**Hand-over after the customer visit: follow-me transport robot base**

The customer supplies running gear to makers of hospital cabinets and trolleys, who bolt their own superstructure on top. Porters and nurses now push these by hand. They want a low, powered base that follows one chosen person, 1.5 to 10 m behind, and isn't confused by other staff crossing its path. They need 150 a year.

**Load and duty**
- 60 kg on top; up to 15 km/h.
- Ramps of 1 in 12, fully loaded. It must also stay put when parked there.
- Lift thresholds of 10 mm at walking pace.
- Four hours of walking between charges.
- 36 V supply and 700 W of drive, to match their other machines.

**Size and mass**
- At most 650 mm wide, 700 mm long and 450 mm high, before anything is loaded on it.
- 25 kg, so that a service engineer can lift it.

**What it must accept**
- Superstructures with nine M6 screws on a 100 x 150 mm grid.
- A 19 mm drip pole at each corner, which people pull sideways with 20 N at 1 m above the load surface.
- Their 42 V charger, with a three-pole XLR plug. It must not drive off while plugged in.

**Safety and surroundings**
- Indoors, on hard floors. Spills on the load surface must not reach the electrics.
- A stop control within reach halts it, loaded, within 1 m from walking pace (5 km/h) on the level, even if the software has hung.
- With the power off, one person must be able to push it away.

**Service:** the customer's own people replace bearings, tyres, battery and electronics.

**Cost:** works cost of €2,500 each, with no more than €5,000 of tooling in total.

**Our means:** a general machine builder's shop for sheet metal, machining, joining, finishing and electronics, with outside moulders, foundries, extruders, printing bureaus and catalogue suppliers.

---

**What the ramp and the stop ask of the wheels**

I allow 27 kg for the machine, so 87 kg moves when loaded. On 1 in 12 the slope pulls with 87 × 9.81 × 0.083 = 71 N. Rolling resistance adds an estimated 15 N. With two driven wheels of 175 mm, that is 86 × 0.0875 / 2 = 3.8 N m each.

Stopping within 1 m from 5 km/h (1.39 m/s) needs 1.39² / 2 = 0.97 m/s², or 84 N. Two wheels braking at 5 N m give 114 N.

With half the weight on the driven pair, each wheel carries about 214 N. For lift thresholds I take three times that, 642 N.

**Wheels beside the box, casters in front**

Two driven wheels steer by their speed difference, so there is no steering gear. Geared motors inside the box would take floor space from the battery and boards. Wheels under the box would lift its floor from 133 to about 185 mm, and the highest point from 402.5 to 454.5 mm, over the limit. So the motors sit in the wheels, outside a box 450 wide. The covers end 70 mm out from each side, which makes 590 mm.

Two bought twin-wheel casters, rated 80 kg each, carry the front. Their foot brakes park it by hand. Holding 71 N with both locked and half the weight on them needs a friction of only 71 / 426 = 0.17.

**Finding one person, and seeing obstacles**

A camera loses its person behind a passer-by and can't easily tell uniforms apart. A radio beacon carried by the staff member identifies itself. A receiver on the deck gets range from flight time, bearing from the phase between two antennas 21 mm apart, and ahead or behind from a third.

Obstacles need a scanner. On the deck the load would blind it; in the front wall it would see only half the circle. I put it between box and deck, where only the posts and the deck's lead interrupt its view. It reaches 59.3 mm above the box, and posts 103 mm long leave 65.5 mm under the deck's rim.

**Three posts and a stiff deck**

Three posts seat a welded deck without shims, where four would rock with the scatter of two weldments. Both weldments keep a fourth seat. The price is an open corner. With 590 N there, two posts carry 590 N each and the opposite one is pulled by 590 N, or 29 MPa in its M6 screw.

The deck is a 1.5 mm plate with a 42 mm edge and three channels, 40 x 30, welded under it as closed sections that resist twist. If the middle one alone carries 590 N at mid-span over 451 mm, the moment is 66.5 N m. At the payload hole the section modulus is about 1,770 mm³, so the stress is 38 MPa.

Each drip pole stands in a turned socket, welded to the plate and tied to the rim near its foot by a flat stay.

**Sheet steel, chosen by cost**

At 150 a year, a mould for a 480 mm housing would use up the tooling money. Both box and deck are laser-cut S235, rolled or folded, located by tabs, welded and powder coated.

In 2 mm sheet they would weigh over 3 kg more, so the sheet is 1.5 mm, with 3 mm steel where posts and wheels load it. Aluminium would save several kilograms, but it makes welding and welded-in threads dearer. I keep steel, and put the mass to the buyer.

**A hub motor that can be opened**

A complete scooter wheel is cheaper, but it is closed, and the customer wants to change bearings. I buy a 350 W stator and magnet rotor and build the wheel round them: aluminium rim, two screwed covers, and standard 6003 and 6002 bearings. At 0.52 N m/A, 10 A gives 5.2 N m, above the ramp's 3.8. At 15 km/h the wheel turns at 455 rpm (47.6 rad/s) and generates 0.52 × 47.6 = 25 V, below the pack's 36 V. The solid tyre can't puncture.

The C45 axle is fixed and hollow; the motor's wires leave through its 8.5 mm bore. At the clamp's edge it is 16 mm across, 13.5 over the flat, with a section modulus of about 283 mm³. The threshold load gives 642 × 48 / 283 = 109 MPa.

**Holding the axle**

The flat bears on an aluminium block under the floor, and a saddle with four M8 bolts presses it there. At 10 N m each bolt pulls about 6.2 kN, 25 kN in all. On the half-width of the flat, 5.8 mm, that resists 145 N m, against 15.5 N m of peak motor torque. Two dowels set the block's direction. A folded 3 mm cross member joins both blocks above the floor.

**Stopping without software**

The motors brake, so the friction brakes that the wheels still need have only to hold the machine on a ramp. The stop button, at the rear of the deck 364 mm up, drops a contactor. The driver board then brakes at 10 A without its firmware, on the motors' own current if need be. A 3.3 Ω resistor takes the energy when the battery can't.

The charger's third contact also drops the contactor, provided that the charger's plug joins it to minus. A release switch frees the motors for pushing.

**Power, boards and leads**

A 10S4P pack holds 36 V × 10 Ah = 360 Wh. Walking takes 15 N × 1.39 m/s = 21 W at the wheels; with losses and electronics I allow 50 W, which gives 7 hours.

Three boards share the work: driver, converter and controller. The driver sits on an aluminium plate that spreads its heat into the floor.

Each motor lead enters by a floor grommet. The deck's lead parts at a latching connector under the deck, and an unplugged deck counts as a stop.

**Building it and getting back in**

1. Weld the box, ream the dowel holes from below, and coat. Weld and coat the deck.
2. Build each motor on a press. The rotor's inboard bearing is 3 mm onto its seat before the magnets reach the stator, so it guides them against their pull.
3. Fit blocks, wheels and casters from below.
4. Fit the electronics and battery through the hatch, which is 270 x 220 mm clear.
5. Fit scanner, lid, posts and deck.

For service, three screws and one plug free the deck, and ten screws the lid, which slides out from under the scanner. Four bolts drop a wheel, once its lead is unplugged.

**Check against the brief**

- **Payload, 60 kg:** to be tested. The deck's middle channel has margin, at 38 MPa against a yield of 235, but the thin sheet at the hatch corners is unproven. The deck plate, and the floor at a threshold, are in similar doubt. The first unit gets a load test. The open corner sags an estimated 0.6 mm.
- **Speed, 36 V, 700 W:** supply and motor ratings met, at 36 V and 2 × 350 = 700 W; speed to be tested. From 15 km/h (4.17 m/s) it needs 6 to 7 m to stop on the level, but 87 × 4.17² / 2 / (114 + 15 − 71) = 13 m when loaded and going down 1 in 12, beyond the scanner's 8 m. The controller can't see a ramp coming, so I set its limit to 10 km/h (2.78 m/s), from which the same stop takes 87 × 2.78² / 2 / 58 = 5.8 m. A service engineer releases 15 km/h only for a site without ramps; on the others that speed is missed. This stays open: to stop there within 8 m, each wheel must brake at over (87 × 4.17² / 2 / 8 + 71 − 15) × 0.0875 / 2 = 6.6 N m, so the driver's 10 A must rise to about 13 A, and the tyres' grip must be checked for it. The base follows at 1.5 m plus its stopping distance, 8.5 m at most, and slows when the scanner's clear view is shorter than the stopping distance alone.
- **Climbing 1 in 12:** met by calculation, 3.8 of 5 N m.
- **Parking on the ramp:** missed as an automatic function. Loaded, it creeps at an estimated 0.27 m/s until someone locks the casters. Holding with both locked is to be tested. Each drive wheel needs a spring-applied brake of over 71 × 0.0875 / 2 = 3.1 N m that closes only near standstill, with a hand release, at some width and cost.
- **Thresholds:** to be tested.
- **Four hours:** 7 estimated without the wheel brakes, to be tested. Held open, their coils must together draw well under 360 / 4 − 50 = 40 W.
- **Size:** met without the wheel brakes. 590 wide, 402.5 high, 553 long, and about 600 with the casters swung forward. The brakes may add (650 − 590) / 2 = 30 mm a side; whether they fit in that is to be checked.
- **Mass, 25 kg:** missed. Box with lid 9.5, deck 5.4, posts and clamps 1.4, motors 6.4, casters 1.4, battery 2.4 and electronics 1.0 make about 27.5 kg. Aluminium would be dear, so I ask the buyer: may the deck come off before lifting? That leaves 27.5 − 5.4 = 22.1 kg, and so 25 − 22.1 = 2.9 kg for wheel brakes, to be checked by weighing.
- **M6 grid, 19 mm poles, XLR charger:** met in size, with nine M6 nuts at 100 x 150 mm, 19.5 mm bores and a three-pole socket. The charger's wiring is open: I ask the buyer for its pin layout, and a plug that doesn't join the third contact to minus must be rewired. A superstructure must end 75 mm behind the deck's front edge, to leave room for the receiver, which stands 17 mm above the deck, and for its service plug. The drive inhibit and the poles' side pull are to be tested.
- **Spills:** to be tested with water, which must also stay out of the charge socket and release switch in the rear wall, and the stop button in the deck's rim. Payload threads are closed below and tabs welded tight. The unused fourth seat has a 7 mm hole above another in the box, so a glued rubber plug closes the first and an M8 screw the second. The receiver's service port lies 1.4 mm above the deck; a plug closes it, and silicone seals the case's foot and screw heads. The pole sockets drain onto the box, so its hatch has a lid of 1.5 mm aluminium, where steel would add 0.6 kg. Ten screws squeeze its 3 mm closed-cell foam to the ledge's depth of 1.5 mm, which is half, and thread locker seals them. The scanner's foot ends 1 mm ahead of the lid. The leads of scanner, rocker switch and deck pass the box's top in sealing grommets bedded in silicone, and the switch, which lies there, is a sealed one.
- **Stop within 1 m:** 0.74 m calculated, to be tested. Empty, the tyres may slip. The button is low and at the rear, so the person ahead would have to walk round and stoop for it. Each base therefore comes with a second one, in a housing and on a 3 m lead, which the customer fixes at hand height on the front of the superstructure. Its lead plugs in between the first button and one of that button's cores, so the two are in series. That core leaves our works unplugged, and the base can't drive until the second button is fitted.
- **Pushing:** about 15 N with the wheel brakes released, to be tested.
- **Following at 1.5 to 10 m:** to be tested after calibration, also with other staff crossing, since their bodies weaken the beacon's signal. A tall metal load ahead of the receiver would screen it, so it stands at the deck's front edge, ahead of the load. A metal front close behind it reflects the beacon's signal and may weaken it, so the test needs one in place.
- **Service:** met for the battery and the boards in the box, as the largest part, the driver's 216 x 110 mm plate, passes the hatch's 270 x 220. Bearings and tyres come off, but need a press; that is to be tested, and the buyer must say whether their workshop has one. The Hall sensors are glued in and change with the stator.
- **Cost:** not costed. Before release, parts and labour must be priced against the €2,500, and jigs and other tooling against the €5,000. Tool-free sheet parts, bought casters and no suspension serve it; the wheel brakes will add to it.

The model that follows leaves out the second stop button, which comes loose with each base, and has no wheel brakes yet. The brakes and the costing hold up its release; the mass, the charger's wiring and the press wait for the buyer's answers.

design.py (build123d, millimetres) builds the pieces and their assembly, and ends with product, the parts list, where each made piece names the folder of its shop programs. Its other words: bodies: what moves as one, the first standing still; joins: how the copies of a body hold; joints: a tree, each at 0 in the pose drawn; stops: copies that meet at the end of a range; rolls: how it runs on the floor; cables: drawn only; order: each copy with the way it comes from, and how far; show: about six seconds of the product at work; along: threaded on before the wire is fixed; carries: the load of its use; yearly: how many are made in a year; spec: the ratings, loads, sizes and flows of such a product; drives: what moves each axis; tools: tool points with their payload. Part 1 of 3:

FILE: design.py
"""Follow-me transport robot base: two hub motors, two braked casters, a lidar and a deck on posts.

+x points to the drive wheels (the rear), z is up, and the origin lies on the floor under the middle of the box.
"""
from math import atan2, copysign, cos, degrees, radians, sin, sqrt

from build123d import *


SHEET, PLATE = 1.5, 3  # the two steel thicknesses
SEAM = 0.1  # pads and ribs are set against the walls in the jig, and the walls' butt seams take up the scatter
TENON, TENON_PLAY, TENON_Y = 20, 0.2, 120  # tabs that locate wall and ribs for welding, ground flush
EDGE_R, TENON_RISE = 1.5, 0.8  # the blend round the top of box and deck; the wall's upper tabs end below it, and the weld fills their notches
EDGE_BREAK = 0.4  # chamfer on the cut edges that a hand meets: under the box, round the hatch, under the deck's rim and at its payload holes
CLEAR = {3: 3.4, 4: 4.5, 5: 5.5, 6: 6.6, 8: 9, 12: 13}  # ISO 273 clearance holes
PITCH = {3: 0.5, 4: 0.7, 6: 1, 8: 1.25, 12: 1.75}  # ISO 261 coarse
TAP_RUN_OUT = 3  # pitches of drilled hole below a thread
CLINCH_HOLE = {3: 4.2, 6: 8.7}
WELD_NUT = {6: (11, 5, 8), 8: (14, 6.5, 10.5), 12: (19, 10, 14.8)}  # DIN 929: across flats, height, pilot
SIDES = (-1, 1)  # near, far

# Box
BOX_L, BOX_W, BOX_H, BOX_R, BOX_Z = 480, 450, 145, 15, 133
BOX_TOP, FLOOR_Z, WALL_H = BOX_Z + BOX_H, BOX_Z + SHEET, BOX_H - 2 * SHEET
HATCH_L, HATCH_W, HATCH_R, LEDGE, LEDGE_LAP = 290, 240, 2, 10, 15
LID_LAP = 5  # the lid rests on the box's top, which limits the gasket's squeeze
LID_SCREWS = [(x * 140, y) for x in SIDES for y in (-115, -40, 40, 115)] + [(0, s * 115) for s in SIDES]  # in the middle of the ledge, and none under the lidar's motor
PANEL_HOLE, PANEL_KEY = 22.5, (3.2, 13)  # IEC 60947-5-1 hole, and the width and reach of its anti-turn notch
CHARGE_Y, RELEASE_Y, WALL_HOLE_Z = -100, 100, 85  # charge socket and brake release switch in the rear wall
CHARGE_FACE, CHARGE_MOUTH, CHARGE_INSERT, CHARGE_DEPTH, CHARGE_BACK = 3, 19.2, 15.7, 13, 26  # female XLR, IEC 61076-2-103
CHARGE_CIRCLE, CHARGE_BORE, CHARGE_RECESS = 8.2, 2.8, 3  # its live contacts begin this far down their bores
RELEASE_BODY, RELEASE_NECK, RELEASE_KNOB, RELEASE_TERMINALS = (32, 32, 52), 8, (19, 6, 16), 9  # knob: across, thick, high
MEMBER_X, MEMBER_H = 172, 38  # the cross member's upright flange
POST_PAD_L, POST_PAD_W, POST_PAD_NOTCH = 50, 34, 20
LEAD_X, LEAD_Y, LEAD_HOLE = 138, 122, 22  # where the motor leads enter the floor; their plugs pass
LEAD_D, PHASE_D, HALL_LEAD_D = 7, 2.2, 2.4  # three FEP wires of 1.5 mm2 and six signal wires in one jacket
DECK_LEAD_Y, DECK_LEAD_D, DECK_LEAD_SLOT = 218, 4, (15, 7)  # behind the far rear post; the JST XH plugs pass

# Posts and deck
POST_X, POST_Y, POST_D, POST_L = 186, 205, 16, 103
POST_STUD, POST_RELIEF_D, POST_RELIEF, POST_TAP = 14, 6.2, 2.5, 16  # M8 below, M6 above
POST_FLATS, POST_FLAT_L = 14, 14  # spanner flats inside the rib
POST_SEATS = [(x * POST_X, y * POST_Y) for x in SIDES for y in SIDES]
OPEN_SEAT = (POST_X, -POST_Y)  # the near drive corner; its holes are closed against spills
POSTS = [seat for seat in POST_SEATS if seat != OPEN_SEAT]
DECK_L, DECK_W, DECK_H, DECK_R = 488, 454, 42, 25
DECK_Z = BOX_TOP + POST_L + PLATE  # underside of the deck plate
DECK_TOP = DECK_Z + SHEET
RIBS = [(i * POST_X, 0) for i in (-1, 0, 1)]
RIB_W, RIB_H, RIB_HOLE, DECK_PAD = 40, 30, 19, 32  # closed ribs carry the open corner in torsion
SOCKET_X, SOCKET_Y, SOCKET_D, SOCKET_L = 223, 204, 25, 48
SOCKET_BORE, SOCKET_DEPTH, SOCKET_DRAIN, SOCKET_R = 19.5, 44, 4, 1.5  # takes a 19 mm drip pole
SOCKET_SPIGOT = 23  # centres it in the deck plate
SOCKETS = [(x * SOCKET_X, y * SOCKET_Y) for x in SIDES for y in SIDES]
STAY_X, STAY_Y, STAY_Z = 207, 187, DECK_TOP - DECK_H + 2  # ties each socket's foot to the rim
DECK_SCREW_HOLE = 7  # ISO 273 coarse, for the scatter of two weldments
STOP_Z, STOP_DEPTH, STOP_TABS = 20, 17, 5  # the stop button stands in the middle of the rear rim, well inside the tyres' reach
PAYLOAD_HOLES = [(100 * i, 150 * j) for i in (-1, 0, 1) for j in (-1, 0, 1)]  # M6
BLIND_COLLAR, BLIND_BARREL, BLIND_THREAD = (11, 3), (8, 12.7), 8  # their nuts are closed below, so a spill stays on the deck: diameters and lengths

# Drive wheel: z runs outward along the axle from the plane of the side wall, y is up
TYRE_D, TYRE_W, TYRE_MID = 175, 48, 38
AXLE_X, AXLE_Z = 215, TYRE_D / 2
TREAD_BLOCKS, TREAD_DEPTH, TREAD_GROOVE, TREAD_RINGS, TREAD_SLANT = 54, 1.5, 1.4, (-12, -4.5, 4.5, 12), 35
RIM_IN, RIM_OUT, RIM_D, RIM_FLANGE = 12, 64, 141, 3
RIM_SEAT, RIM_BORE, RIM_NECK = 132, 114.1, 108
ROTOR_D = 114  # bonded in the rim, which outgrows a press fit when warm
TYRE_BORE = 131.4  # 127 when free, drawn nearly stretched
COVER_D, OUTER_T, COVER_R = 138, 6, 2.5
OUTER_CIRCLE, OUTER_FIRST, OUTER_STEP = 121, 100, 55  # one wide gap: the cover fits one way only
OUTER_SCREWS = [(OUTER_CIRCLE / 2 * cos(a), OUTER_CIRCLE / 2 * sin(a)) for a in (radians(OUTER_FIRST + k * OUTER_STEP) for k in range(6))]
INNER_T, INNER_CIRCLE = 5, 123
INNER_SCREWS = [(INNER_CIRCLE / 2 * cos(radians(a)), INNER_CIRCLE / 2 * sin(radians(a))) for a in range(30, 390, 60)]
OUTER_TAP, INNER_TAP = 8, 10  # depths of the M3 and M4 threads
COVER_WEB, SPIGOT, SPIGOT_WALL, SPIGOT_PLAY, HUB_D = 3, 2.5, 3, 0.1, 44
LEAD_IN = 0.5  # chamfer at seats and shaft ends
INNER_BEARING, INNER_BEARING_Z = (17, 35, 10), 11  # 6003
OUTER_BEARING, OUTER_BEARING_Z = (15, 32, 9), 53  # 6002
SEAL, SEAL_Z, SEAL_LIP = (17, 30, 5), 3, 28  # DIN 3760 seal and the bore behind it
END_ROOM_D, END_ROOM = 26, 2.5  # round the axle's end
CLIP_GROOVE, CLIP_W = 16.2, 1.1  # DIN 471 groove
AXLE_D, AXLE_FLAT, AXLE_IN, AXLE_OUT = 16, 13.5, -52, 63
AXLE_STEP, AXLE_CONE = -10, 1  # the inboard bearing is on its seat 3 mm before the magnets reach the stack
MANDREL_TAP = 12  # M6: the press holds the stator here against the magnets' pull
AXLE_BORE, WIRE_HOLE, WIRE_Z, BORE_END, COLLAR_D = 8.5, 7, 28, 31, 22
WIRE_BUSH_L, AXLE_GROMMET_L = 8, 6  # the bush reaches into the bore, so the wires turn over nylon
CARRIER_SEAT, CARRIER_Z, CARRIER_RECESS, CARRIER_FLANGE = 20, 33, 52, (64, 2)
CARRIER_HOLES, CARRIER_HOLE_D, CARRIER_HOLE_R, CARRIER_CHAMFER = 6, 8, 20, 1.5
GUARD_T, GUARD_GAP, GUARD_SKIRT_Z, GUARD_BOSS, GUARD_SEAT_Z, GUARD_TAP = 1.2, 1, 13, 9, 28, 9  # keeps the wires off the turning hub
GUARD_SCREWS = [(16.5 * cos(radians(a)), 16.5 * sin(radians(a))) for a in (-60, 60)]  # between the carrier's holes, away from the wires
KEY_W, KEY_L, KEY_Z, KEY_SINK, KEYWAY_TOP = 6, 14, 42, 3.5, 12.8  # DIN 6885 A
CARRIER_PRESS, STATOR_PRESS = 0.04, 0.06
BEARING_PRESS, BEARING_SLIP = 0.02, 0.01  # the turning outer rings sit in N7 seats, the inner rings slide on g6
END_FLOAT = 0.4  # the inboard bearing locates the wheel, the outboard one floats
STATOR_D, STATOR_BORE, STACK, TEETH, AIR_GAP = 102, 60, 26, 27, 0.6
YOKE_R, SHOE_R, TOOTH_W, SLOT_MOUTH, END_TURN = 35, 49, 4.6, 2.2, 5
STACK_Z = TYRE_MID - STACK / 2
MAGNETS, MAGNET_ARC, MAGNET_L, MAGNET_Z = 30, 11, 29, 23
BOARD_T = 1.6
HALL_IN, HALL_OUT, HALL_ARC, HALL_R, HALL_PLUG = 34, 50.6, 100, 49.3, (0, -42)
HALL_ANGLES = [k * 3 * 360 / TEETH for k in (-1, 0, 1)]  # three slots are 240 electrical degrees
SENSOR, SENSOR_NOTCH, SENSOR_LEGS, SENSOR_LEG, SENSOR_HOLE = (4, 1.5, 3), (4.2, 3.3), (-1.27, 0, 1.27), 0.4, 0.75  # flat TO-92 in a notch at the slot's mouth
HALL_Z = STACK_Z - END_TURN - BOARD_T

# Axle clamp, behind the tyre
CLAMP_L, CLAMP_W, CLAMP_R, BOLT_DX, BOLT_DY = 44, 42, 8, 28, 22
CLAMP_Y = BOX_W / 2 + AXLE_STEP - CLAMP_W / 2
CHANNEL_W, CHANNEL_DEPTH, SADDLE_GAP, SADDLE_T = 16.1, 7, 1, 21
BLOCK_Z = AXLE_Z + AXLE_FLAT - AXLE_D / 2 - CHANNEL_DEPTH
BLOCK_H, SADDLE_Z = BOX_Z - BLOCK_Z, BLOCK_Z - SADDLE_GAP - SADDLE_T
SADDLE_MOUTH = 2 * sqrt((AXLE_D / 2) ** 2 - (AXLE_Z - SADDLE_Z - SADDLE_T) ** 2) + 2 * LEAD_IN
CLAMP_HOLES = [(x * BOLT_DX / 2, y * BOLT_DY / 2) for x in SIDES for y in SIDES]
DOWEL_D, DOWEL_L, DOWEL_DEPTH, DOWEL_PRESS, DOWEL_PLAY, DOWEL_HOLES = 6, 16, 10, 0.02, 0.03, [(0, -15), (0, 15)]  # they set the axle's direction
BLOCK_SINK_D, BLOCK_SINK = 11, 7  # the block's own M6 screw, sunk in the channel
BLOCKS = [(AXLE_X, side * CLAMP_Y) for side in SIDES]
CLAMP_BOLTS, DOWELS = ([(u + x, v + y) for u, v in BLOCKS for x, y in holes] for holes in (CLAMP_HOLES, DOWEL_HOLES))

# Caster: x trails, the origin lies on the floor under the stem
CASTER_X, CASTER_Y, CASTER_YAW, TRAIL = -200, 185, -33, 35
CASTERS = [(CASTER_X, side * CASTER_Y) for side in SIDES]
ROLLER_D, ROLLER_W, ROLLER_CAP, ROLLER_GAP = 104, 21, 75, 36
HEAD_D, HEAD_TOP, SPINE_W = 72, 127, 34
SHIM_D, STEM_TOP = 62, BOX_Z - SHEET  # one shim as a rule; none or two level the four wheels
STEM_D, STEM_STUD, LOCK_D, LOCK_Z, LOCK_T, ROLLER_PIN = 15, 18, 28, 96, 5, 8
PEDAL_AT, PEDAL_W, PEDAL_WEB, PEDAL_SWING = (66, 70), 31, 18, 10
LEVER_L, LEVER_T, LEVER_W, LEVER_RISE = 58, 2.4, 8, 15
TAB_X, TAB_Z, TAB_D, TAB_H = 36, 108, 10, 14
CASTER_ROWS = [(HEAD_TOP, -34, 35, 68, 2), (118, -36, 38, 73, 2.1), (109, -37, 40, 74, 2.3), (100, -31, 42, 60, 2.6), (91, -24, 46, 46, 3), (82, -18, 55, 40, 3.5),
               (73, -13, 73, 40, 4), (64, -8, 74, 40, 4), (55, -2, 68, 40, 4), (46, 5, 65, 40, 4), (37, 13, 60, 40, 4), (28, 26, 46, 38, 4)]  # z, x from, x to, width, fullness

# Lidar
LIDAR_X, LIDAR_D, LIDAR_PLATE, LIDAR_HEAD = -194, 63, 10, 21  # its foot ends just ahead of the hatch's lid
LIDAR_MOTOR_X, LIDAR_MOTOR_D, LIDAR_MOTOR_L = 47, 23, 19
LIDAR_LEGS, LEG_D, BRACKET_H = [(-36, 0), (37, -23), (37, 23)], 11, 28
BRACKET_FOOT, BRACKET_T, EAR_T = [(-42, 9), (43, 31)], 4, 4  # foot: x and half width at both ends
BRACKET_SCREWS = [(0, -12), (0, 12)]
LIDAR_Z = BOX_TOP + BRACKET_H

# Beacon, its receiver and rocker switch
BEACON_SIZE, BEACON_R, BEACON_AT, BEACON_YAW = (60, 40, 12), 8, (165, 85), 80  # the tag that staff carry; out of use it lies on the deck
BEACON_SLOT, BEACON_BUTTON, BEACON_PORT = (14, 3), (12, 0.5), (7.5, 2.5, 5)  # for a lanyard; follow and halt; micro-B, for its charge
RECEIVER_AT, RECEIVER_YAW, RECEIVER_L, RECEIVER_W, RECEIVER_H = (-212, 0), -52, 44, 40, 17  # ahead of the load; its lead comes up between rim and rib
RECEIVER_WALL, RECEIVER_BOARD, RECEIVER_SCREWS = 2, (39, 35), [(-14, -12), (14, 12)]
RECEIVER_PLUG, RECEIVER_LEAD, RECEIVER_LEAD_HOLE, RECEIVER_LEAD_D = (-10.5, -3), (-1, -3), 8, 3  # the JST GH plug passes the hole and lies flat under the board; the grommet seals on the lead
ANTENNA_X, ANTENNA_PITCH = -10, 21  # in the robot's axes: side by side across the way it drives, 0.45 wavelengths apart at 6.5 GHz
ANTENNAS = [*[(ANTENNA_X, s * ANTENNA_PITCH / 2) for s in SIDES], (0, 0)]  # the third stands behind the pair, and tells ahead from behind
ANTENNA_PIN, ANTENNA_STEM, ANTENNA_HAT, ANTENNA_HOLE = (1.1, 2.4), (2, 5.5), (5, 0.8), 1.2  # upright top-loaded monopoles: diameters and lengths
USB_W, USB_H, USB_DROP = 11, 7.4, 1.4  # the window passes the overmould of a micro-B plug; its middle lies this far under the board
RECEIVER_LIFT = 0.3  # the screws clamp bosses and board before the wall seats
ROCKER_AT, ROCKER_YAW = (-9, -205), 12
TOP_LEADS = [(POST_X, DECK_LEAD_Y), (-175, 50), (40, -150)]  # where the leads of deck, lidar and rocker switch pass the box's top

# Harness
TIE_RISE, FLOOR_TIES = 5.5, [(50, 130), (-40, 130), (70, -130)]  # just behind the hatch's edge
DECK_TIE_Y = 60  # the receiver's lead runs under the ribs here, above the rim's lower edge
COUPLER, COUPLER_NOSE, COUPLER_GRIP, COUPLER_BARB = (11, 22, 13), (8, 8, 9), (10, 14, 9), 0.5
COUPLER_AT, PLUG_TAB_W, PLUG_TAB_BACK = (130, 165, DECK_Z - 24), 26, 6  # the deck unplugs here, with 30 mm free beside the plug

# Electrics on the floor, all within reach of the hatch
STANDOFF_RISE = 8 - SHEET
DRIVER_X, DRIVER_SHIFT, DRIVER_SIZE, DRIVER_HOLES = 95, -12, (166, 106), [(x, y) for x in (-78, 0, 78) for y in (-48.5, 48.5)]
SINK_L, SINK_STUDS, SINK_GAP = 216, [(x, y) for x in (-102, 102) for y in (-48, 22)], 3
BRIDGES, LEG_PITCH, BRIDGE_Y = (40, -40), 20, 6  # middle of the near and the far motor's three half bridges
GAP_PAD = (50, 16, 3.5)
DRIVER_PLUGS = {"supply": (0, 37), "phases": [(70.5, 35.5), (-70.5, 35.5)], "hall": [(70, -23), (-70, -23)], "link": (-24, -47), "control": (-44, -46.5), "dump": (7, 4),
                "release": [(76, 19), (-76, 19)]}
SINK_WINDOWS = [(-44, 31, 60, 29), (44, 31, 60, 29), (*DRIVER_PLUGS["supply"], 20, 11), (*DRIVER_PLUGS["dump"], 13, 9),
                *[(*plug, 12, 16) for plug in DRIVER_PLUGS["release"]]]  # x, y, width, height: under the pins of relays and power plugs
DUMP_AT, DUMP_BODY, DUMP_FEET, DUMP_HOLES, DUMP_TERMINAL = (88, -13), (14, 49, 15), (28, 2.5), [(-10.7, -19.85), (10.7, 19.85)], (36, 8)  # brake resistor in the HS50 housing
CUT_OUT, CUT_OUT_LUG, CUT_OUT_REACH = (7, 15, 4), (6.4, 0.8), 5  # its thermal switch lies against its flank, on a lug under one nut
CONVERTER_PLUGS = {"supply": (-34, -11), "coil": (-8, -31.5), "charger": (7, -33.5), "rocker": (-34, 2), "release": (-34, 16), "cut-out": (-34, 30), "stop": (-20, 18), "out": (0, 33), "driver": (19, -19.5)}
CONVERTER_WING = 16  # the board reaches this far forward under the hatch's ledge; its screws stay in the open
CONTROLLER_PLUGS = {"supply": (0, -27), "lidar": (-20, 0), "receiver": (0, 27), "driver": (20, 0)}
BOARDS_X, CONVERTER_Y, CONTROLLER_Y, CONVERTER_SIZE, CONTROLLER_SIZE = -110, 0, 76, (50, 76), (50, 64)
CONVERTER_HOLES, CONTROLLER_HOLES = ([(x * (w / 2 - 4.5), y * (h / 2 - 4.5)) for x in SIDES for y in SIDES] for w, h in (CONVERTER_SIZE, CONTROLLER_SIZE))
SWITCHGEAR_X, FUSE_Y, CONTACTOR_Y, SWITCHGEAR_PITCH = -99, -53, -87, 62
FUSE_BODY, FUSE_POSTS, FUSE_LINK = (48, 20, 14), 30, (41, 12, 0.7)  # ISO 8820-5 SF30 link on two M5 posts
CONTACTOR_BODY, CONTACTOR_POSTS = (34, 34, 40), 18
POST_COLLAR, POST_FREE, LUG_T, LUG_L, LUG_BARREL = 3, 10, 1, 15, 5.4  # a post takes the link, two lugs and a nut
TAP_FUSE, TAP_FUSE_OUT, TAP_FUSE_EAR = (14, 26, 30), 20, 1.5  # the control fuse shares a stud with the main fuse
BATTERY_X, BATTERY_W, BATTERY_L, BATTERY_H, BATTERY_PLAY = -22, 76, 190, 70, 0.5
PACK_PLUGS, PACK_PLUG_OUT = {"power": (56, 16, 8), "charge": (40, 10, 5)}, 9  # XT60 and XT30: height on the pack, width, thickness
TRAY_LIP, HOLDER_W, HOLDER_PITCH, HOLDER_SPAN, HOLDER_TIP, FOAM_T, FOAM_GAP = 30, 40, 100, 118, 10, 4, 2.8
FOAM_X, FOAM_SIZE = 22, (22, 36)


def moved(points, at, yaw=0):
    """Points of a piece's plan, as they lie once the piece is turned by yaw and set down at a place."""
    c, s = cos(radians(yaw)), sin(radians(yaw))
    return [(at[0] + c * x - s * y, at[1] + s * x + c * y) for x, y in points]


SINK_BOLTS, DUMP_BOLTS, DRIVER_POSTS = moved(SINK_STUDS, (DRIVER_X, 0), -90), moved(DUMP_HOLES, DUMP_AT), moved(DRIVER_HOLES, (DRIVER_SHIFT, 0))
SWITCHGEAR_BOLTS = [(SWITCHGEAR_X + s * SWITCHGEAR_PITCH / 2, y) for y in (FUSE_Y, CONTACTOR_Y) for s in SIDES]
HOLDER_BOLTS = [(BATTERY_X + s * HOLDER_PITCH / 2, 0) for s in SIDES]
BOARD_POSTS = moved(CONVERTER_HOLES, (BOARDS_X, CONVERTER_Y)) + moved(CONTROLLER_HOLES, (BOARDS_X, CONTROLLER_Y))
BRACKET_BOLTS = moved(BRACKET_SCREWS, (LIDAR_X, 0))
RECEIVER_BOLTS = moved(RECEIVER_SCREWS, RECEIVER_AT, RECEIVER_YAW)
RECEIVER_EXIT = moved([RECEIVER_LEAD], RECEIVER_AT)[0]
SENSOR_HOLES = [hole for angle in HALL_ANGLES for hole in moved([(x, -HALL_R) for x in SENSOR_LEGS], (0, 0), angle)]
UP = (Align.CENTER, Align.CENTER, Align.MIN)


def half_section(corners):
    """A face in the XZ plane through (diameter, z) or (diameter, z, chamfer) corners, to revolve about z."""
    with BuildSketch(Plane.XZ) as section:
        with BuildLine():
            Polyline(*[(c[0] / 2, c[1]) for c in corners], close=True)
        make_face()
        for d, z, size in (c for c in corners if len(c) == 3):
            chamfer(section.vertices().sort_by_distance((d / 2, z, 0))[0], size)
    return section.sketch


def tapped_hole(d, depth):
    """What a blind thread takes away, from z = 0 downward."""
    core, drilled = d - PITCH[d], depth + TAP_RUN_OUT * PITCH[d]
    with BuildPart() as hole:
        revolve(half_section([(0, 0), (d, 0), (d, -depth), (core, -depth), (core, -drilled), (0, -drilled)]), Axis.Z)
    return hole.part


def pierced(width, height, radius, holes):
    """A rounded rectangle with round holes: holes is a list of (diameter, places)."""
    with BuildSketch() as blank:
        RectangleRounded(width, height, radius)
        for d, places in holes:
            with Locations(*places):
                Circle(d / 2, mode=Mode.SUBTRACT)
    return blank.sketch


def end_tenons(length):
    """Where the tabs of a band stand, on both its ends."""
    return [(x * (length - SHEET) / 2, y * TENON_Y) for x in SIDES for y in SIDES]


def notched(length, width, radius, holes):
    """A panel that lies on a band, with notches for its tabs."""
    with BuildSketch() as blank:
        add(pierced(length, width, radius, holes))
        with Locations(*end_tenons(length)):
            Rectangle(SHEET, TENON + TENON_PLAY, mode=Mode.SUBTRACT)
    return blank.sketch


def blended(length, width, radius):
    """What is left of a top plate once its upper edge is rounded."""
    with BuildPart() as form:
        with BuildSketch(Plane.XY.offset(-SHEET)):
            RectangleRounded(length, width, radius)
        extrude(amount=2 * SHEET)
        fillet(form.edges().group_by(Axis.Z)[-1], EDGE_R)
    return form.part


def broken_below(length, width, radius):
    """What is left of a bottom plate once its lower edge is broken."""
    with BuildPart() as form:
        with BuildSketch():
            RectangleRounded(length, width, radius)
        extrude(amount=SHEET)
        chamfer(form.edges().group_by(Axis.Z)[0], EDGE_BREAK)
    return form.part


def band(length, width, radius):
    """Plan of a sheet band with four corners; its butt seam lies in the middle of the front."""
    with BuildSketch() as plan:
        RectangleRounded(length, width, radius)
        RectangleRounded(length - 2 * SHEET, width - 2 * SHEET, radius - SHEET, mode=Mode.SUBTRACT)
    return plan.sketch


def keyed_hole():
    with BuildSketch() as hole:
        Circle(PANEL_HOLE / 2)
        Rectangle(*PANEL_KEY, align=(Align.CENTER, Align.MIN))
    return hole.sketch


def folded(plane, middle, t):
    """Section of a folded sheet along its middle line, with an inside radius of one thickness."""
    with BuildSketch(plane) as section:
        with BuildLine():
            FilletPolyline(*middle, radius=1.5 * t)
        trace(line_width=t)
    return section.sketch


# ---------------------------------------------------------------- box

def make_floor():
    holes = [(CLEAR[8], CLAMP_BOLTS), (CLEAR[6], BLOCKS), (CLEAR[12], CASTERS), (LEAD_HOLE, [(LEAD_X, s * LEAD_Y) for s in SIDES]),
             (4, SINK_BOLTS + SWITCHGEAR_BOLTS), (5, HOLDER_BOLTS), (CLINCH_HOLE[3], BOARD_POSTS)]
    with BuildPart() as floor:
        extrude(notched(BOX_L, BOX_W, BOX_R, holes), SHEET)
        add(broken_below(BOX_L, BOX_W, BOX_R), mode=Mode.INTERSECT)
        with Locations(*DOWELS):  # reamed from below through floor and cross member, after welding
            Hole((DOWEL_D + DOWEL_PLAY) / 2)
    return floor.part


def make_wall():
    with BuildPart() as wall:
        extrude(band(BOX_L, BOX_W, BOX_R), WALL_H)
        with Locations(Plane.XY.offset(-SHEET)), Locations(*end_tenons(BOX_L)):
            Box(SHEET, TENON, SHEET + WALL_H + TENON_RISE, align=UP)
        outer = wall.edges().filter_by(Axis.Y).filter_by(lambda edge: abs(edge.center().X) > (BOX_L - SHEET) / 2).group_by(Axis.Z)
        chamfer(outer[0] + outer[-1], EDGE_BREAK)  # the tabs' ends follow the floor's chamfer and stay inside the top's blend
        with BuildSketch(Plane.YZ.offset(BOX_L / 2)), Locations((CHARGE_Y, WALL_HOLE_Z), (RELEASE_Y, WALL_HOLE_Z)):
            add(keyed_hole())
        extrude(amount=-SHEET, mode=Mode.SUBTRACT)
    return wall.part


def make_top_panel():
    with BuildPart() as top:
        with BuildSketch():
            add(notched(BOX_L, BOX_W, BOX_R, [(CLEAR[8], POST_SEATS), (CLINCH_HOLE[3], BRACKET_BOLTS)]))
            RectangleRounded(HATCH_L, HATCH_W, HATCH_R, mode=Mode.SUBTRACT)
            with Locations(*TOP_LEADS):
                RectangleRounded(*DECK_LEAD_SLOT, 2, mode=Mode.SUBTRACT)
        extrude(amount=SHEET)
        hatch = top.faces().sort_by(Axis.Z)[-1].inner_wires().sort_by(SortBy.LENGTH)[-1]
        chamfer(hatch.edges(), EDGE_BREAK)
        add(blended(BOX_L, BOX_W, BOX_R), mode=Mode.INTERSECT)
    return top.part


def make_hatch_ledge():
    with BuildPart() as ledge:
        with BuildSketch():
            RectangleRounded(HATCH_L + 2 * LEDGE_LAP, HATCH_W + 2 * LEDGE_LAP, 5)
            RectangleRounded(HATCH_L - 2 * LEDGE, HATCH_W - 2 * LEDGE, HATCH_R, mode=Mode.SUBTRACT)
            with Locations(*LID_SCREWS):
                Circle(CLINCH_HOLE[3] / 2, mode=Mode.SUBTRACT)
        extrude(amount=SHEET)
    return ledge.part


def make_hatch_lid():
    with BuildPart() as lid:
        extrude(pierced(HATCH_L + 2 * LID_LAP, HATCH_W + 2 * LID_LAP, 5, [(CLEAR[3], LID_SCREWS)]), SHEET)
        chamfer(lid.faces().sort_by(Axis.Z)[-1].outer_wire().edges(), EDGE_BREAK)
    return lid.part


def make_lid_gasket():
    """3 mm foam, as squeezed to the ledge's depth."""
    with BuildPart() as gasket:
        with BuildSketch():
            add(pierced(HATCH_L - 1, HATCH_W - 1, HATCH_R, [(CLEAR[3], LID_SCREWS)]))
            RectangleRounded(HATCH_L - 2 * LEDGE, HATCH_W - 2 * LEDGE, HATCH_R, mode=Mode.SUBTRACT)
        extrude(amount=SHEET)
    return gasket.part


def make_cross_member():
    inset = SHEET + SEAM
    with BuildPart() as member:
        extrude(folded(Plane.XZ, [(BOX_L / 2, PLATE / 2), (MEMBER_X + PLATE / 2, PLATE / 2), (MEMBER_X + PLATE / 2, MEMBER_H)], PLATE), BOX_W / 2, both=True)
        extrude(pierced(BOX_L - 2 * inset, BOX_W - 2 * inset, BOX_R - inset, [(WELD_NUT[8][2], CLAMP_BOLTS), (WELD_NUT[6][2], BLOCKS)]), MEMBER_H, mode=Mode.INTERSECT)
        with Locations(*DOWELS):
            Hole((DOWEL_D + DOWEL_PLAY) / 2)
    return member.part


def make_caster_pad():
    inset = SHEET + SEAM
    side = BOX_L + 2 * CASTER_X - 2 * inset  # fills the corner, and is welded to both walls
    with BuildPart() as pad:
        extrude(pierced(side, side, BOX_R - inset, [(WELD_NUT[12][2], [(0, 0)])]), PLATE)
    return pad.part


def make_caster_shim():
    return make_ring(CLEAR[12], SHIM_D, SHEET)


def make_post_pad():
    to_wall = BOX_W / 2 - SHEET - SEAM - POST_Y
    with BuildPart() as pad:
        with BuildSketch():
            with Locations((0, to_wall - POST_PAD_W / 2)):
                RectangleRounded(POST_PAD_L, POST_PAD_W, 3)
            Circle(WELD_NUT[8][2] / 2, mode=Mode.SUBTRACT)
            with Locations((0, to_wall)):  # lets the deck lead's grommet through
                RectangleRounded(POST_PAD_NOTCH, 20, 2, mode=Mode.SUBTRACT)
        extrude(amount=PLATE)
    return pad.part


# ---------------------------------------------------------------- posts and deck

def make_post():
    with BuildPart() as post:
        revolve(half_section([(0, -POST_STUD), (8, -POST_STUD, 1), (8, -POST_RELIEF), (POST_RELIEF_D, -POST_RELIEF), (POST_RELIEF_D, 0),
                              (POST_D, 0, 0.3), (POST_D, POST_L, LEAD_IN), (0, POST_L)]), Axis.Z)
        with Locations((0, 0, POST_L)):
            add(tapped_hole(6, POST_TAP), mode=Mode.SUBTRACT)
        with Locations(*[(0, s * (POST_FLATS + POST_D) / 2, POST_L - POST_FLAT_L / 2) for s in SIDES]):
            Box(POST_D, POST_D, POST_FLAT_L, mode=Mode.SUBTRACT)
    return post.part


def make_deck_plate():
    holes = [(DECK_SCREW_HOLE, POST_SEATS), (SOCKET_SPIGOT + TENON_PLAY, SOCKETS), (CLINCH_HOLE[6], PAYLOAD_HOLES), (CLINCH_HOLE[3], RECEIVER_BOLTS), (RECEIVER_LEAD_HOLE, [RECEIVER_EXIT])]
    with BuildPart() as deck:
        with BuildSketch():
            add(pierced(DECK_L, DECK_W, DECK_R, holes))
            with Locations(*RIBS), Locations(*end_tenons(RIB_W)):
                Rectangle(SHEET + TENON_PLAY, TENON + TENON_PLAY, mode=Mode.SUBTRACT)
            with Locations((COUPLER_AT[0], COUPLER_AT[1] - PLUG_TAB_BACK)):
                Rectangle(TENON + TENON_PLAY, SHEET + TENON_PLAY, mode=Mode.SUBTRACT)
        extrude(amount=SHEET)
        with Locations(Plane.XY.offset(SHEET)), Locations(*PAYLOAD_HOLES):  # the upper edge is broken; the nuts clinch into the square lower one
            CounterSinkHole(CLINCH_HOLE[6] / 2, CLINCH_HOLE[6] / 2 + EDGE_BREAK, counter_sink_angle=90)
        add(blended(DECK_L, DECK_W, DECK_R), mode=Mode.INTERSECT)
    return deck.part


def make_deck_rim():
    with BuildPart() as rim:
        extrude(band(DECK_L, DECK_W, DECK_R), DECK_H - SHEET)
        chamfer(rim.edges().group_by(Axis.Z)[0], EDGE_BREAK)
        with BuildSketch(Plane.YZ.offset(DECK_L / 2)), Locations((0, STOP_Z)):
            add(keyed_hole())
        extrude(amount=-SHEET, mode=Mode.SUBTRACT)
    return rim.part


def make_deck_rib():
    leg = (RIB_W - SHEET) / 2
    with BuildPart() as rib:
        extrude(folded(Plane.XZ, [(-leg, RIB_H), (-leg, SHEET / 2), (leg, SHEET / 2), (leg, RIB_H)], SHEET), DECK_W / 2 - SHEET - SEAM, both=True)
        with Locations(*[(0, s * POST_Y) for s in SIDES]):
            Hole(RIB_HOLE / 2)
        with Locations(Plane.XY.offset(RIB_H)), Locations(*end_tenons(RIB_W)):
            Box(SHEET, TENON, SHEET, align=UP)
    return rib.part


def make_plug_tab():
    drop = DECK_Z - COUPLER_AT[2]
    with BuildPart() as tab:
        with BuildSketch() as blank:
            with Locations((0, drop)):
                Rectangle(PLUG_TAB_W, drop + PLUG_TAB_W / 2, align=(Align.CENTER, Align.MAX))
                Rectangle(TENON, SHEET, align=(Align.CENTER, Align.MIN))
            fillet(blank.vertices().group_by(Axis.Y)[0], 4)
            Rectangle(COUPLER[0] + TENON_PLAY, COUPLER[2] + TENON_PLAY, mode=Mode.SUBTRACT)
        extrude(amount=SHEET)
    return tab.part


def make_deck_pad():
    with BuildPart() as pad:
        extrude(pierced(DECK_PAD, DECK_PAD, 4, [(DECK_SCREW_HOLE, [(0, 0)])]), PLATE)
    return pad.part


def make_socket_stay():
    inset = SHEET + SEAM
    with BuildPart() as stay:
        with BuildSketch():
            add(pierced(DECK_L - 2 * inset, DECK_W - 2 * inset, DECK_R - inset, [(SOCKET_D + 2 * SEAM, [(SOCKET_X, SOCKET_Y)])]))
            with Locations((STAY_X, STAY_Y)):
                Rectangle(DECK_L, DECK_W, align=(Align.MIN, Align.MIN), mode=Mode.INTERSECT)
        extrude(amount=SHEET)
    return stay.part


def make_pole_socket():
    with BuildPart() as socket:
        Cylinder(SOCKET_D / 2, SOCKET_L, align=UP)
        fillet(socket.edges().group_by(Axis.Z)[0], SOCKET_R)
        with Locations((0, 0, SOCKET_L)):
            Cylinder(SOCKET_SPIGOT / 2, SHEET, align=UP)
        with Locations((0, 0, SOCKET_L + SHEET)):
            CounterBoreHole(SOCKET_DRAIN / 2, SOCKET_BORE / 2, SOCKET_DEPTH + SHEET)
    return socket.part


# ---------------------------------------------------------------- hub motor and its clamp

COLLAR_Z = INNER_BEARING_Z + INNER_BEARING[2]
CLIP_GROOVE_Z, OUTER_STOP_Z, SHOULDER_Z = INNER_BEARING_Z - CLIP_W, OUTER_BEARING_Z + OUTER_BEARING[2], OUTER_BEARING_Z - END_FLOAT
COVER_FACE = RIM_OUT + OUTER_T


def make_axle():
    inner, outer, seat = INNER_BEARING[0] - BEARING_SLIP, OUTER_BEARING[0] - BEARING_SLIP, CARRIER_SEAT + CARRIER_PRESS
    with BuildPart() as axle:
        revolve(half_section([
            (0, BORE_END + 1.5), (AXLE_BORE, BORE_END), (AXLE_BORE, AXLE_IN, 0.3), (AXLE_D, AXLE_IN, LEAD_IN), (AXLE_D, AXLE_STEP), (inner, AXLE_STEP + AXLE_CONE),
            (inner, CLIP_GROOVE_Z), (CLIP_GROOVE, CLIP_GROOVE_Z), (CLIP_GROOVE, INNER_BEARING_Z), (inner, INNER_BEARING_Z),
            (inner, COLLAR_Z), (COLLAR_D, COLLAR_Z), (COLLAR_D, CARRIER_Z), (seat, CARRIER_Z), (seat, SHOULDER_Z, LEAD_IN), (outer, SHOULDER_Z),
            (outer, AXLE_OUT, LEAD_IN), (0, AXLE_OUT)]), Axis.Z)
        with Locations((0, AXLE_FLAT - AXLE_D / 2, AXLE_IN)):  # the flat takes the motor's torque; its end stops on the block
            Box(AXLE_D, AXLE_D, AXLE_STEP - AXLE_IN, align=(Align.CENTER, Align.MIN, Align.MIN), mode=Mode.SUBTRACT)
        with BuildSketch(Plane.XZ.offset(KEY_SINK - CARRIER_SEAT / 2)):
            with Locations((0, KEY_Z)):
                SlotOverall(KEY_L, KEY_W, rotation=90)
        extrude(amount=-KEY_W, mode=Mode.SUBTRACT)
        with BuildSketch(Plane.XZ):  # the wires leave the bore here
            with Locations((0, WIRE_Z)):
                Circle(WIRE_HOLE / 2)
        extrude(amount=COLLAR_D, mode=Mode.SUBTRACT)
        with Locations((0, 0, AXLE_OUT)):
            add(tapped_hole(6, MANDREL_TAP), mode=Mode.SUBTRACT)
    return axle.part


def make_stator_carrier():
    flange_d, flange_t = CARRIER_FLANGE
    back, front = STACK_Z - flange_t, STACK_Z + STACK
    with BuildPart() as carrier:
        revolve(half_section([(CARRIER_SEAT, front, LEAD_IN), (CARRIER_SEAT, CARRIER_Z, LEAD_IN), (CARRIER_RECESS, CARRIER_Z), (CARRIER_RECESS, back, CARRIER_CHAMFER), (flange_d, back),
                              (flange_d, STACK_Z), (STATOR_BORE + STATOR_PRESS, STACK_Z), (STATOR_BORE + STATOR_PRESS, front, LEAD_IN)]), Axis.Z)
        with PolarLocations(CARRIER_HOLE_R, CARRIER_HOLES, 180 / CARRIER_HOLES):
            Hole(CARRIER_HOLE_D / 2)
        with Locations((0, 0, back)):
            Box(KEYWAY_TOP, KEY_W, front - back, align=(Align.MIN, Align.CENTER, Align.MIN), mode=Mode.SUBTRACT)
        with Locations(*[Location((x, y, CARRIER_Z), (180, 0, 0)) for x, y in GUARD_SCREWS]):
            add(tapped_hole(3, GUARD_TAP), mode=Mode.SUBTRACT)
    return carrier.part


def make_wire_guard():
    bore, skirt, floor = COLLAR_D + 0.4, HUB_D + 2 * GUARD_GAP, COLLAR_Z + GUARD_GAP
    with BuildPart() as guard:
        revolve(half_section([(bore, floor), (skirt, floor, 2.6), (skirt, GUARD_SKIRT_Z), (skirt + 2 * GUARD_T, GUARD_SKIRT_Z), (skirt + 2 * GUARD_T, floor + GUARD_T, 3.3), (bore, floor + GUARD_T)]), Axis.Z)
        with Locations(Plane.XY.offset(floor)), Locations(*GUARD_SCREWS):
            Cylinder(GUARD_BOSS / 2, CARRIER_Z - floor, align=UP)
        with Locations(*[Location((x, y, floor), (180, 0, 0)) for x, y in GUARD_SCREWS]):
            CounterBoreHole(CLEAR[3] / 2, 3.1, GUARD_SEAT_Z - floor)
    return guard.part


def make_rim():
    stop = MAGNET_Z + MAGNET_L
    with BuildPart() as rim:
        revolve(half_section([(RIM_BORE, RIM_IN, LEAD_IN), (RIM_D, RIM_IN, LEAD_IN), (RIM_D, RIM_IN + RIM_FLANGE), (RIM_SEAT, RIM_IN + RIM_FLANGE),
                              (RIM_SEAT, RIM_OUT - RIM_FLANGE), (RIM_D, RIM_OUT - RIM_FLANGE), (RIM_D, RIM_OUT, LEAD_IN), (RIM_NECK, RIM_OUT, LEAD_IN),
                              (RIM_NECK, stop), (RIM_BORE, stop)]), Axis.Z)
        with Locations(Plane.XY.offset(RIM_OUT)), Locations(*OUTER_SCREWS):
            add(tapped_hole(3, OUTER_TAP), mode=Mode.SUBTRACT)
        with Locations(*[Location((x, y, RIM_IN), (180, 0, 0)) for x, y in INNER_SCREWS]):
            add(tapped_hole(4, INNER_TAP), mode=Mode.SUBTRACT)
    return rim.part


def make_outer_cover():
    spigot, web, seat = RIM_NECK - SPIGOT_PLAY, COVER_FACE - COVER_WEB, OUTER_BEARING[1] - BEARING_PRESS
    with BuildPart() as cover:
        revolve(half_section([(0, COVER_FACE), (COVER_D, COVER_FACE), (COVER_D, RIM_OUT), (spigot, RIM_OUT), (spigot, RIM_OUT - SPIGOT, LEAD_IN),
                              (RIM_NECK - 2 * SPIGOT_WALL, RIM_OUT - SPIGOT), (RIM_NECK - 2 * SPIGOT_WALL, web), (HUB_D, web), (HUB_D, OUTER_BEARING_Z, LEAD_IN),
                              (seat, OUTER_BEARING_Z, LEAD_IN), (seat, OUTER_STOP_Z), (END_ROOM_D, OUTER_STOP_Z), (END_ROOM_D, OUTER_STOP_Z + END_ROOM), (0, OUTER_STOP_Z + END_ROOM)]), Axis.Z)
        fillet(cover.edges().group_by(Axis.Z)[-1], COVER_R)
        with Locations(Plane.XY.offset(COVER_FACE)), Locations(*OUTER_SCREWS):
            CounterSinkHole(CLEAR[3] / 2, 2.24 * 3 / 2, counter_sink_angle=90)
    return cover.part


def make_inner_cover():
    spigot, face, seat = RIM_BORE - SPIGOT_PLAY, RIM_IN - INNER_T, INNER_BEARING[1] - BEARING_PRESS
    with BuildPart() as cover:
        revolve(half_section([(SEAL[1], SEAL_Z, LEAD_IN), (HUB_D, SEAL_Z, 1), (HUB_D, face), (COVER_D, face, 1), (COVER_D, RIM_IN), (spigot, RIM_IN), (spigot, RIM_IN + SPIGOT, LEAD_IN),
                              (RIM_BORE - 2 * SPIGOT_WALL, RIM_IN + SPIGOT), (RIM_BORE - 2 * SPIGOT_WALL, face + COVER_WEB), (HUB_D, face + COVER_WEB), (HUB_D, COLLAR_Z, 2),
                              (seat, COLLAR_Z, LEAD_IN), (seat, INNER_BEARING_Z), (SEAL_LIP, INNER_BEARING_Z), (SEAL_LIP, SEAL_Z + SEAL[2]), (SEAL[1], SEAL_Z + SEAL[2])]), Axis.Z)
        with Locations(*[Location((x, y, face), (180, 0, 0)) for x, y in INNER_SCREWS]):
            CounterSinkHole(CLEAR[4] / 2, 2.24 * 4 / 2, counter_sink_angle=90)
    return cover.part


def make_axle_block():
    with BuildPart() as block:
        extrude(pierced(CLAMP_L, CLAMP_W, CLAMP_R, [(CLEAR[8], CLAMP_HOLES)]), BLOCK_H)
        with BuildSketch(Plane.XZ):  # the channel, with its lead-in
            side = [(CHANNEL_W / 2 + LEAD_IN, 0), (CHANNEL_W / 2, LEAD_IN), (CHANNEL_W / 2, CHANNEL_DEPTH)]
            Polygon(*side, *[(-x, z) for x, z in side[::-1]], align=None)
        extrude(amount=CLAMP_W, both=True, mode=Mode.SUBTRACT)
        with Locations(Location((0, 0, CHANNEL_DEPTH), (180, 0, 0))):
            CounterBoreHole(CLEAR[6] / 2, BLOCK_SINK_D / 2, BLOCK_SINK)
        with Locations(Plane.XY.offset(BLOCK_H)), Locations(*DOWEL_HOLES):
            CounterBoreHole((DOWEL_D - 0.2) / 2, (DOWEL_D - DOWEL_PRESS) / 2, DOWEL_DEPTH, DOWEL_DEPTH + 1)
    return block.part


def make_dowel():
    with BuildPart() as dowel:
        revolve(half_section([(0, 0), (DOWEL_D, 0, DOWEL_D / 10), (DOWEL_D, DOWEL_L, DOWEL_D / 10), (0, DOWEL_L)]), Axis.Z)
    return dowel.part


def make_saddle():
    with BuildPart() as saddle:
        extrude(pierced(CLAMP_L, CLAMP_W, CLAMP_R, [(CLEAR[8], CLAMP_HOLES)]), SADDLE_T)
        with Locations((0, 0, AXLE_Z - SADDLE_Z)):
            Cylinder(AXLE_D / 2, CLAMP_W, rotation=(90, 0, 0), mode=Mode.SUBTRACT)
        with BuildSketch(Plane.XZ), Locations((0, SADDLE_T)):  # lead-in
            Trapezoid(SADDLE_MOUTH, 3 * LEAD_IN, 45, align=(Align.CENTER, Align.MIN), rotation=180)
        extrude(amount=CLAMP_W, both=True, mode=Mode.SUBTRACT)
    return saddle.part


def make_hall_board():
    with BuildPart() as board:
        with BuildSketch() as outline:
            Circle(HALL_OUT)
            Circle(HALL_IN, mode=Mode.SUBTRACT)
            Polygon((0, 0), *moved([(0, -2 * HALL_OUT)], (0, 0), -HALL_ARC / 2), *moved([(0, -2 * HALL_OUT)], (0, 0), HALL_ARC / 2), align=None, mode=Mode.INTERSECT)
            fillet(outline.vertices(), 2)
            with Locations(*SENSOR_HOLES):
                Circle(SENSOR_HOLE / 2, mode=Mode.SUBTRACT)
        extrude(amount=BOARD_T)
    return board.part


def make_hall_sensor():
    seat = STACK_Z + SENSOR_NOTCH[1]
    with BuildPart() as sensor:
        with Locations((0, SENSOR_LEG / 2 - HALL_R, seat)):
            Box(*SENSOR, align=(Align.CENTER, Align.MAX, Align.MAX))
        with Locations(*[(x, -HALL_R, HALL_Z - 0.8) for x in SENSOR_LEGS]):
            Box(SENSOR_LEG, SENSOR_LEG, seat - HALL_Z, align=UP)
    return sensor.part


def make_stator_core():
    with BuildPart() as core:
        with BuildSketch():
            Circle(STATOR_D / 2)
            Circle(SHOE_R, mode=Mode.SUBTRACT)
            with PolarLocations(STATOR_D / 2, TEETH, -90):
                Rectangle(6, SLOT_MOUTH, mode=Mode.SUBTRACT)
            with PolarLocations((YOKE_R + SHOE_R) / 2, TEETH, 90):
                Rectangle(SHOE_R - YOKE_R + 2, TOOTH_W)
            Circle(YOKE_R)
            Circle(STATOR_BORE / 2, mode=Mode.SUBTRACT)
        extrude(amount=STACK)
        with Locations(*[Rot(0, 0, angle) for angle in HALL_ANGLES]), Locations((0, -STATOR_D / 2)):  # the first laminations are notched for the sensors
            Box(SENSOR_NOTCH[0], 5, SENSOR_NOTCH[1], align=UP, mode=Mode.SUBTRACT)
    return core.part


def make_winding():
    with BuildPart() as coil:
        for radius, width in ((YOKE_R + 1, 8), (SHOE_R - 1, 10.4)):
            with BuildSketch(Plane.YZ.offset(radius)), Locations((0, STACK / 2)):
                RectangleRounded(width, STACK + 2 * END_TURN, 3.2)
        loft()
        Box(2 * SHOE_R, TOOTH_W, STACK, align=UP, mode=Mode.SUBTRACT)
    with BuildPart() as winding:
        with PolarLocations(0, TEETH, 90):
            add(coil.part)
        revolve(half_section([(66, -4.5), (74, -4.5), (74, -1.5), (66, -1.5)]), Axis.Z)  # the links from coil to coil
    return winding.part


def make_magnet():
    inside = STATOR_D / 2 + AIR_GAP
    with BuildPart() as magnet:
        revolve(half_section([(2 * inside, 0), (RIM_NECK, 0), (RIM_NECK, MAGNET_L), (2 * inside, MAGNET_L)]), Axis.Z, MAGNET_ARC)
    return magnet.part

def make_tyre():
    crown, half, bead = TYRE_D / 2, TYRE_W / 2, (RIM_OUT - RIM_IN) / 2 - RIM_FLANGE
    cross_groove = [(crown - 1, 0.8), (crown - 3.4, 17.5), (crown, 19), (crown + 1, 0.8)]
    shoulder_groove = [(crown - 4.2, 18.2), (crown - 8, 22.8), (crown - 6, 25), (crown - 1, 20)]
    grooves = []
    for s in SIDES:  # staggered from side to side
        for corners, count, slant in ((cross_groove, TREAD_BLOCKS, TREAD_SLANT), (shoulder_groove, 2 * TREAD_BLOCKS, 0)):
            with BuildPart() as groove:
                with BuildSketch(Plane.XZ.rotated((-slant, 0, 0))):
                    Polygon(*[(r, s * z) for r, z in corners][::s], align=None)
                extrude(amount=TREAD_GROOVE / 2, both=True)
            grooves += PolarLocations(0, count, s * 90 / count) * groove.part
    with BuildPart() as tyre:
        with BuildSketch(Plane.XZ):
            with BuildLine():
                ThreePointArc((crown - 2.6, 7 - half), (crown, 0), (crown - 2.6, half - 7))
                for s in SIDES:
                    ThreePointArc((crown - 2.6, s * (half - 7)), (crown - 6.4, s * (half - 1.7)), (RIM_D / 2 + 4, s * half))
                    Polyline((RIM_D / 2 + 4, s * half), (RIM_D / 2 + 0.5, s * bead), (TYRE_BORE / 2, s * bead), (TYRE_BORE / 2, 0))
            make_face()
            with Locations(*[(crown - TREAD_DEPTH - z * z / 110, z) for z in TREAD_RINGS]):
                Rectangle(4, TREAD_GROOVE, align=(Align.MIN, Align.CENTER), mode=Mode.SUBTRACT)
        revolve(axis=Axis.Z)
        add(grooves, mode=Mode.SUBTRACT)
    return tyre.part


def make_key():
    with BuildPart() as key:
        with BuildSketch(Plane.XZ):
            SlotOverall(KEY_L, KEY_W, rotation=90)
        extrude(amount=-KEY_W)
    return key.part


def make_circlip():
    shaft, groove = INNER_BEARING[0], CLIP_GROOVE
    with BuildPart() as clip:
        with BuildSketch():
            with Locations((0, -0.4)):
                Circle(groove / 2 + 1.9)
            with Locations(*[(s * 2.4, groove / 2 + 1.4) for s in SIDES]):
                Circle(2)
                Circle(0.85, mode=Mode.SUBTRACT)
            Circle(groove / 2, mode=Mode.SUBTRACT)
            Rectangle(1.2, shaft, align=(Align.CENTER, Align.MIN), mode=Mode.SUBTRACT)
        extrude(amount=1)
    return clip.part


def make_shaft_seal():
    bore, outside, width = SEAL
    with BuildPart() as seal:
        revolve(half_section([(bore + 2, 0), (outside, 0), (outside, width, 0.4), (outside - 3, width), (outside - 3, 1.5), (bore + 4, 1.5), (bore + 4, width - 1), (bore, width - 1), (bore, width - 2)]), Axis.Z)
    return seal.part


# ---------------------------------------------------------------- caster, bought as a unit

def make_caster_stem():
    with BuildPart() as stem:
        revolve(half_section([(0, LOCK_Z), (STEM_D, LOCK_Z), (STEM_D, HEAD_TOP + 0.3), (HEAD_D, HEAD_TOP + 0.3, 1), (HEAD_D, BOX_Z - 3), (SHIM_D, STEM_TOP),
                              (12, STEM_TOP), (12, BOX_Z + STEM_STUD, 1), (0, BOX_Z + STEM_STUD)]), Axis.Z)
        with BuildSketch(Plane.XY.offset(LOCK_Z)):  # toothed ring of the swivel lock
            Circle(LOCK_D / 2)
            with PolarLocations(LOCK_D / 2, 16):
                Rectangle(5, 2.4, mode=Mode.SUBTRACT)
        extrude(amount=LOCK_T)
    return stem.part


def lever_line(across, swing):
    """Root and tip of one face of the lock lever, with the pedal pressed by swing."""
    return moved([(0, across), (-LEVER_L, across)], PEDAL_AT, -LEVER_RISE - swing)


def make_caster_body():
    with BuildPart() as body:
        for z, x0, x1, width, full in CASTER_ROWS:
            swell = lambda v: copysign(abs(v) ** (2 / full), v)
            with BuildSketch(Plane.XY.offset(z)):
                with BuildLine():
                    Spline(*[((x0 + x1) / 2 + (x1 - x0) / 2 * swell(cos(radians(a))), width / 2 * swell(sin(radians(a)))) for a in range(9, 369, 18)], periodic=True)
                make_face()
        loft()
        with BuildSketch(Plane.XZ) as release:  # the release tab at the leading end
            Polygon((-14, 96), (-50, 74), (-49, 68), (-44, 68), (-10, 84), align=None)
            fillet(release.vertices(), 2)
        extrude(release.sketch, PEDAL_W / 2, both=True)
        for s in SIDES:
            with Locations((TRAIL, s * (SPINE_W + HEAD_D) / 2, ROLLER_D / 2)):  # wheel wells
                Cylinder(ROLLER_D / 2 + 2, HEAD_D, rotation=(90, 0, 0), mode=Mode.SUBTRACT)
            with BuildSketch(Plane.XZ.offset(-s * 27)) as scoop:
                Polygon((0, 119), (2, 112), (24, 113), (24, 114.5), align=None)
                fillet(scoop.vertices(), 0.6)
            extrude(scoop.sketch, 14, dir=(0, s, 0), mode=Mode.SUBTRACT)
        with Locations((TAB_X, 0, TAB_Z)):
            Cylinder(TAB_D / 2 + 1, TAB_H + 1, align=UP, mode=Mode.SUBTRACT)
        revolve(half_section([(0, LOCK_Z - 1), (LOCK_D + 1, LOCK_Z - 1), (LOCK_D + 1, LOCK_Z + LOCK_T + 0.1), (STEM_D + 0.2, LOCK_Z + LOCK_T + 0.1),
                              (STEM_D + 0.2, HEAD_TOP - 9), (32, HEAD_TOP - 9), (32, HEAD_TOP), (0, HEAD_TOP)]), Axis.Z, mode=Mode.SUBTRACT)
        with BuildSketch(Plane.XZ):  # room for the pedal
            with Locations(PEDAL_AT):
                Circle(8.5)
                Polygon((0, 0), (-2, -45), (20, -45), (20, 22), (-6, 6), align=None)
        extrude(amount=PEDAL_WEB / 2 + 0.3, both=True, mode=Mode.SUBTRACT)
        with BuildSketch(Plane.XZ):  # the lock lever's way ends its swing
            Polygon(*lever_line(LEVER_T / 2, PEDAL_SWING), *moved([(-LEVER_L - 2, 0)], PEDAL_AT, -LEVER_RISE - PEDAL_SWING / 2), *lever_line(-LEVER_T / 2, 0)[::-1], align=None)
        extrude(amount=LEVER_W / 2 + 0.3, both=True, mode=Mode.SUBTRACT)
        with BuildSketch(Plane.XZ):
            with Locations((TRAIL, ROLLER_D / 2)):
                Circle(ROLLER_PIN / 2)
            with Locations(PEDAL_AT):
                Circle(2.6)
        extrude(amount=SPINE_W / 2, both=True, mode=Mode.SUBTRACT)
    return body.part


def make_caster_pedal():
    with BuildPart() as pedal:
        with BuildSketch(Plane.XZ) as web:
            Polygon((64, 74), (63, 66), (72, 56), (72, 35), (84, 34), (81, 50), (81, 63), (84, 76), (90, 87), (77, 89), align=None)
            fillet(web.vertices(), 2)
            with Locations(PEDAL_AT):
                Circle(7)
        extrude(amount=PEDAL_WEB / 2, both=True)
        with BuildSketch(Plane.XZ):
            Polygon((68, 80), (78, 85), (96, 85), (97, 92), (78, 93), (66, 84), align=None)
        tread = extrude(amount=PEDAL_W / 2, both=True, mode=Mode.PRIVATE)
        add(tread.fillet(1.8, tread.edges()))
        for s in SIDES:
            with BuildSketch(Plane.XZ.offset(-s * PEDAL_WEB / 2)) as pocket:
                Polygon((74, 60), (73.5, 37), (79, 38), (79, 58), (76, 76), align=None)
                fillet(pocket.vertices(), 1)
            extrude(pocket.sketch, 6, dir=(0, -s, 0), mode=Mode.SUBTRACT)
            with BuildSketch(Plane.XZ.offset(-s * PEDAL_WEB / 2)) as hollow:  # under the tread, above the curved rib
                Polygon((77, 82), (80, 68), (85, 83), align=None)
                fillet(hollow.vertices(), 0.8)
            extrude(hollow.sketch, 3, dir=(0, -s, 0), mode=Mode.SUBTRACT)
        with BuildSketch(Plane.XZ), Locations((76.5, 54)):  # window through the web
            SlotOverall(6, 2.4, rotation=70)
        extrude(amount=PEDAL_WEB / 2, both=True, mode=Mode.SUBTRACT)
        with Locations((PEDAL_AT[0], 0, PEDAL_AT[1])):
            Cylinder(2.5, SPINE_W, rotation=(90, 0, 0))
        with Locations(Location((PEDAL_AT[0], 0, PEDAL_AT[1]), (0, LEVER_RISE, 0))), Locations((-8, 0, 0)):
            Box(10, LEVER_W, LEVER_T, mode=Mode.SUBTRACT)
    return pedal.part


def make_caster_lever():
    with BuildPart() as lever:
        with Locations((-3, 0, 0)):
            Box(LEVER_L - 4, LEVER_W, LEVER_T, align=(Align.MAX, Align.CENTER, Align.CENTER))
    return lever.part


def make_caster_tab():
    with BuildPart() as tab:
        Cylinder(TAB_D / 2, TAB_H, align=UP)
        fillet(tab.edges().group_by(Axis.Z)[-1], 1.5)
        with Locations((0, 0, TAB_H)):
            Box(3, 6, 4, mode=Mode.SUBTRACT)
    return tab.part


def make_caster_wheel():
    with BuildPart() as wheel:
        with BuildSketch(Plane.XZ) as section:
            with BuildLine():
                Polyline((0, ROLLER_W + 1.5), (0, 16), (ROLLER_PIN / 2 + 0.05, 16), (ROLLER_PIN / 2 + 0.05, -0.8), (10, -0.8), (10, 12), (ROLLER_CAP / 2 - 4, 12),
                         (ROLLER_CAP / 2 - 4, 0), (ROLLER_CAP / 2, 0), (ROLLER_CAP / 2, ROLLER_W))
                TangentArc((0, ROLLER_W + 1.5), (ROLLER_CAP / 2, ROLLER_W), tangent=(1, 0))
            make_face()
        revolve(section.sketch, Axis.Z)
    return wheel.part


def make_caster_tread():
    with BuildPart() as tread:
        Cylinder(ROLLER_D / 2, ROLLER_W, align=UP)
        fillet(tread.edges().filter_by(GeomType.CIRCLE), 8)
        Hole(ROLLER_CAP / 2)
    return tread.part


# ---------------------------------------------------------------- lidar, receiver

def make_lidar_bracket():
    with BuildPart() as bracket:
        with BuildSketch() as foot:
            Polygon(*[(x, -y) for x, y in BRACKET_FOOT], *BRACKET_FOOT[::-1], align=None)
            fillet(foot.vertices(), 4)
        extrude(amount=BRACKET_T)
        with Locations(*LIDAR_LEGS):
            Cylinder(LEG_D / 2, BRACKET_H, align=UP)
        with Locations(Plane.XY.offset(BRACKET_H)), Locations(*LIDAR_LEGS):
            Hole(2, 7)  # M3 heat-set inserts
        with Locations(*BRACKET_SCREWS):
            Hole(CLEAR[3] / 2)
    return bracket.part
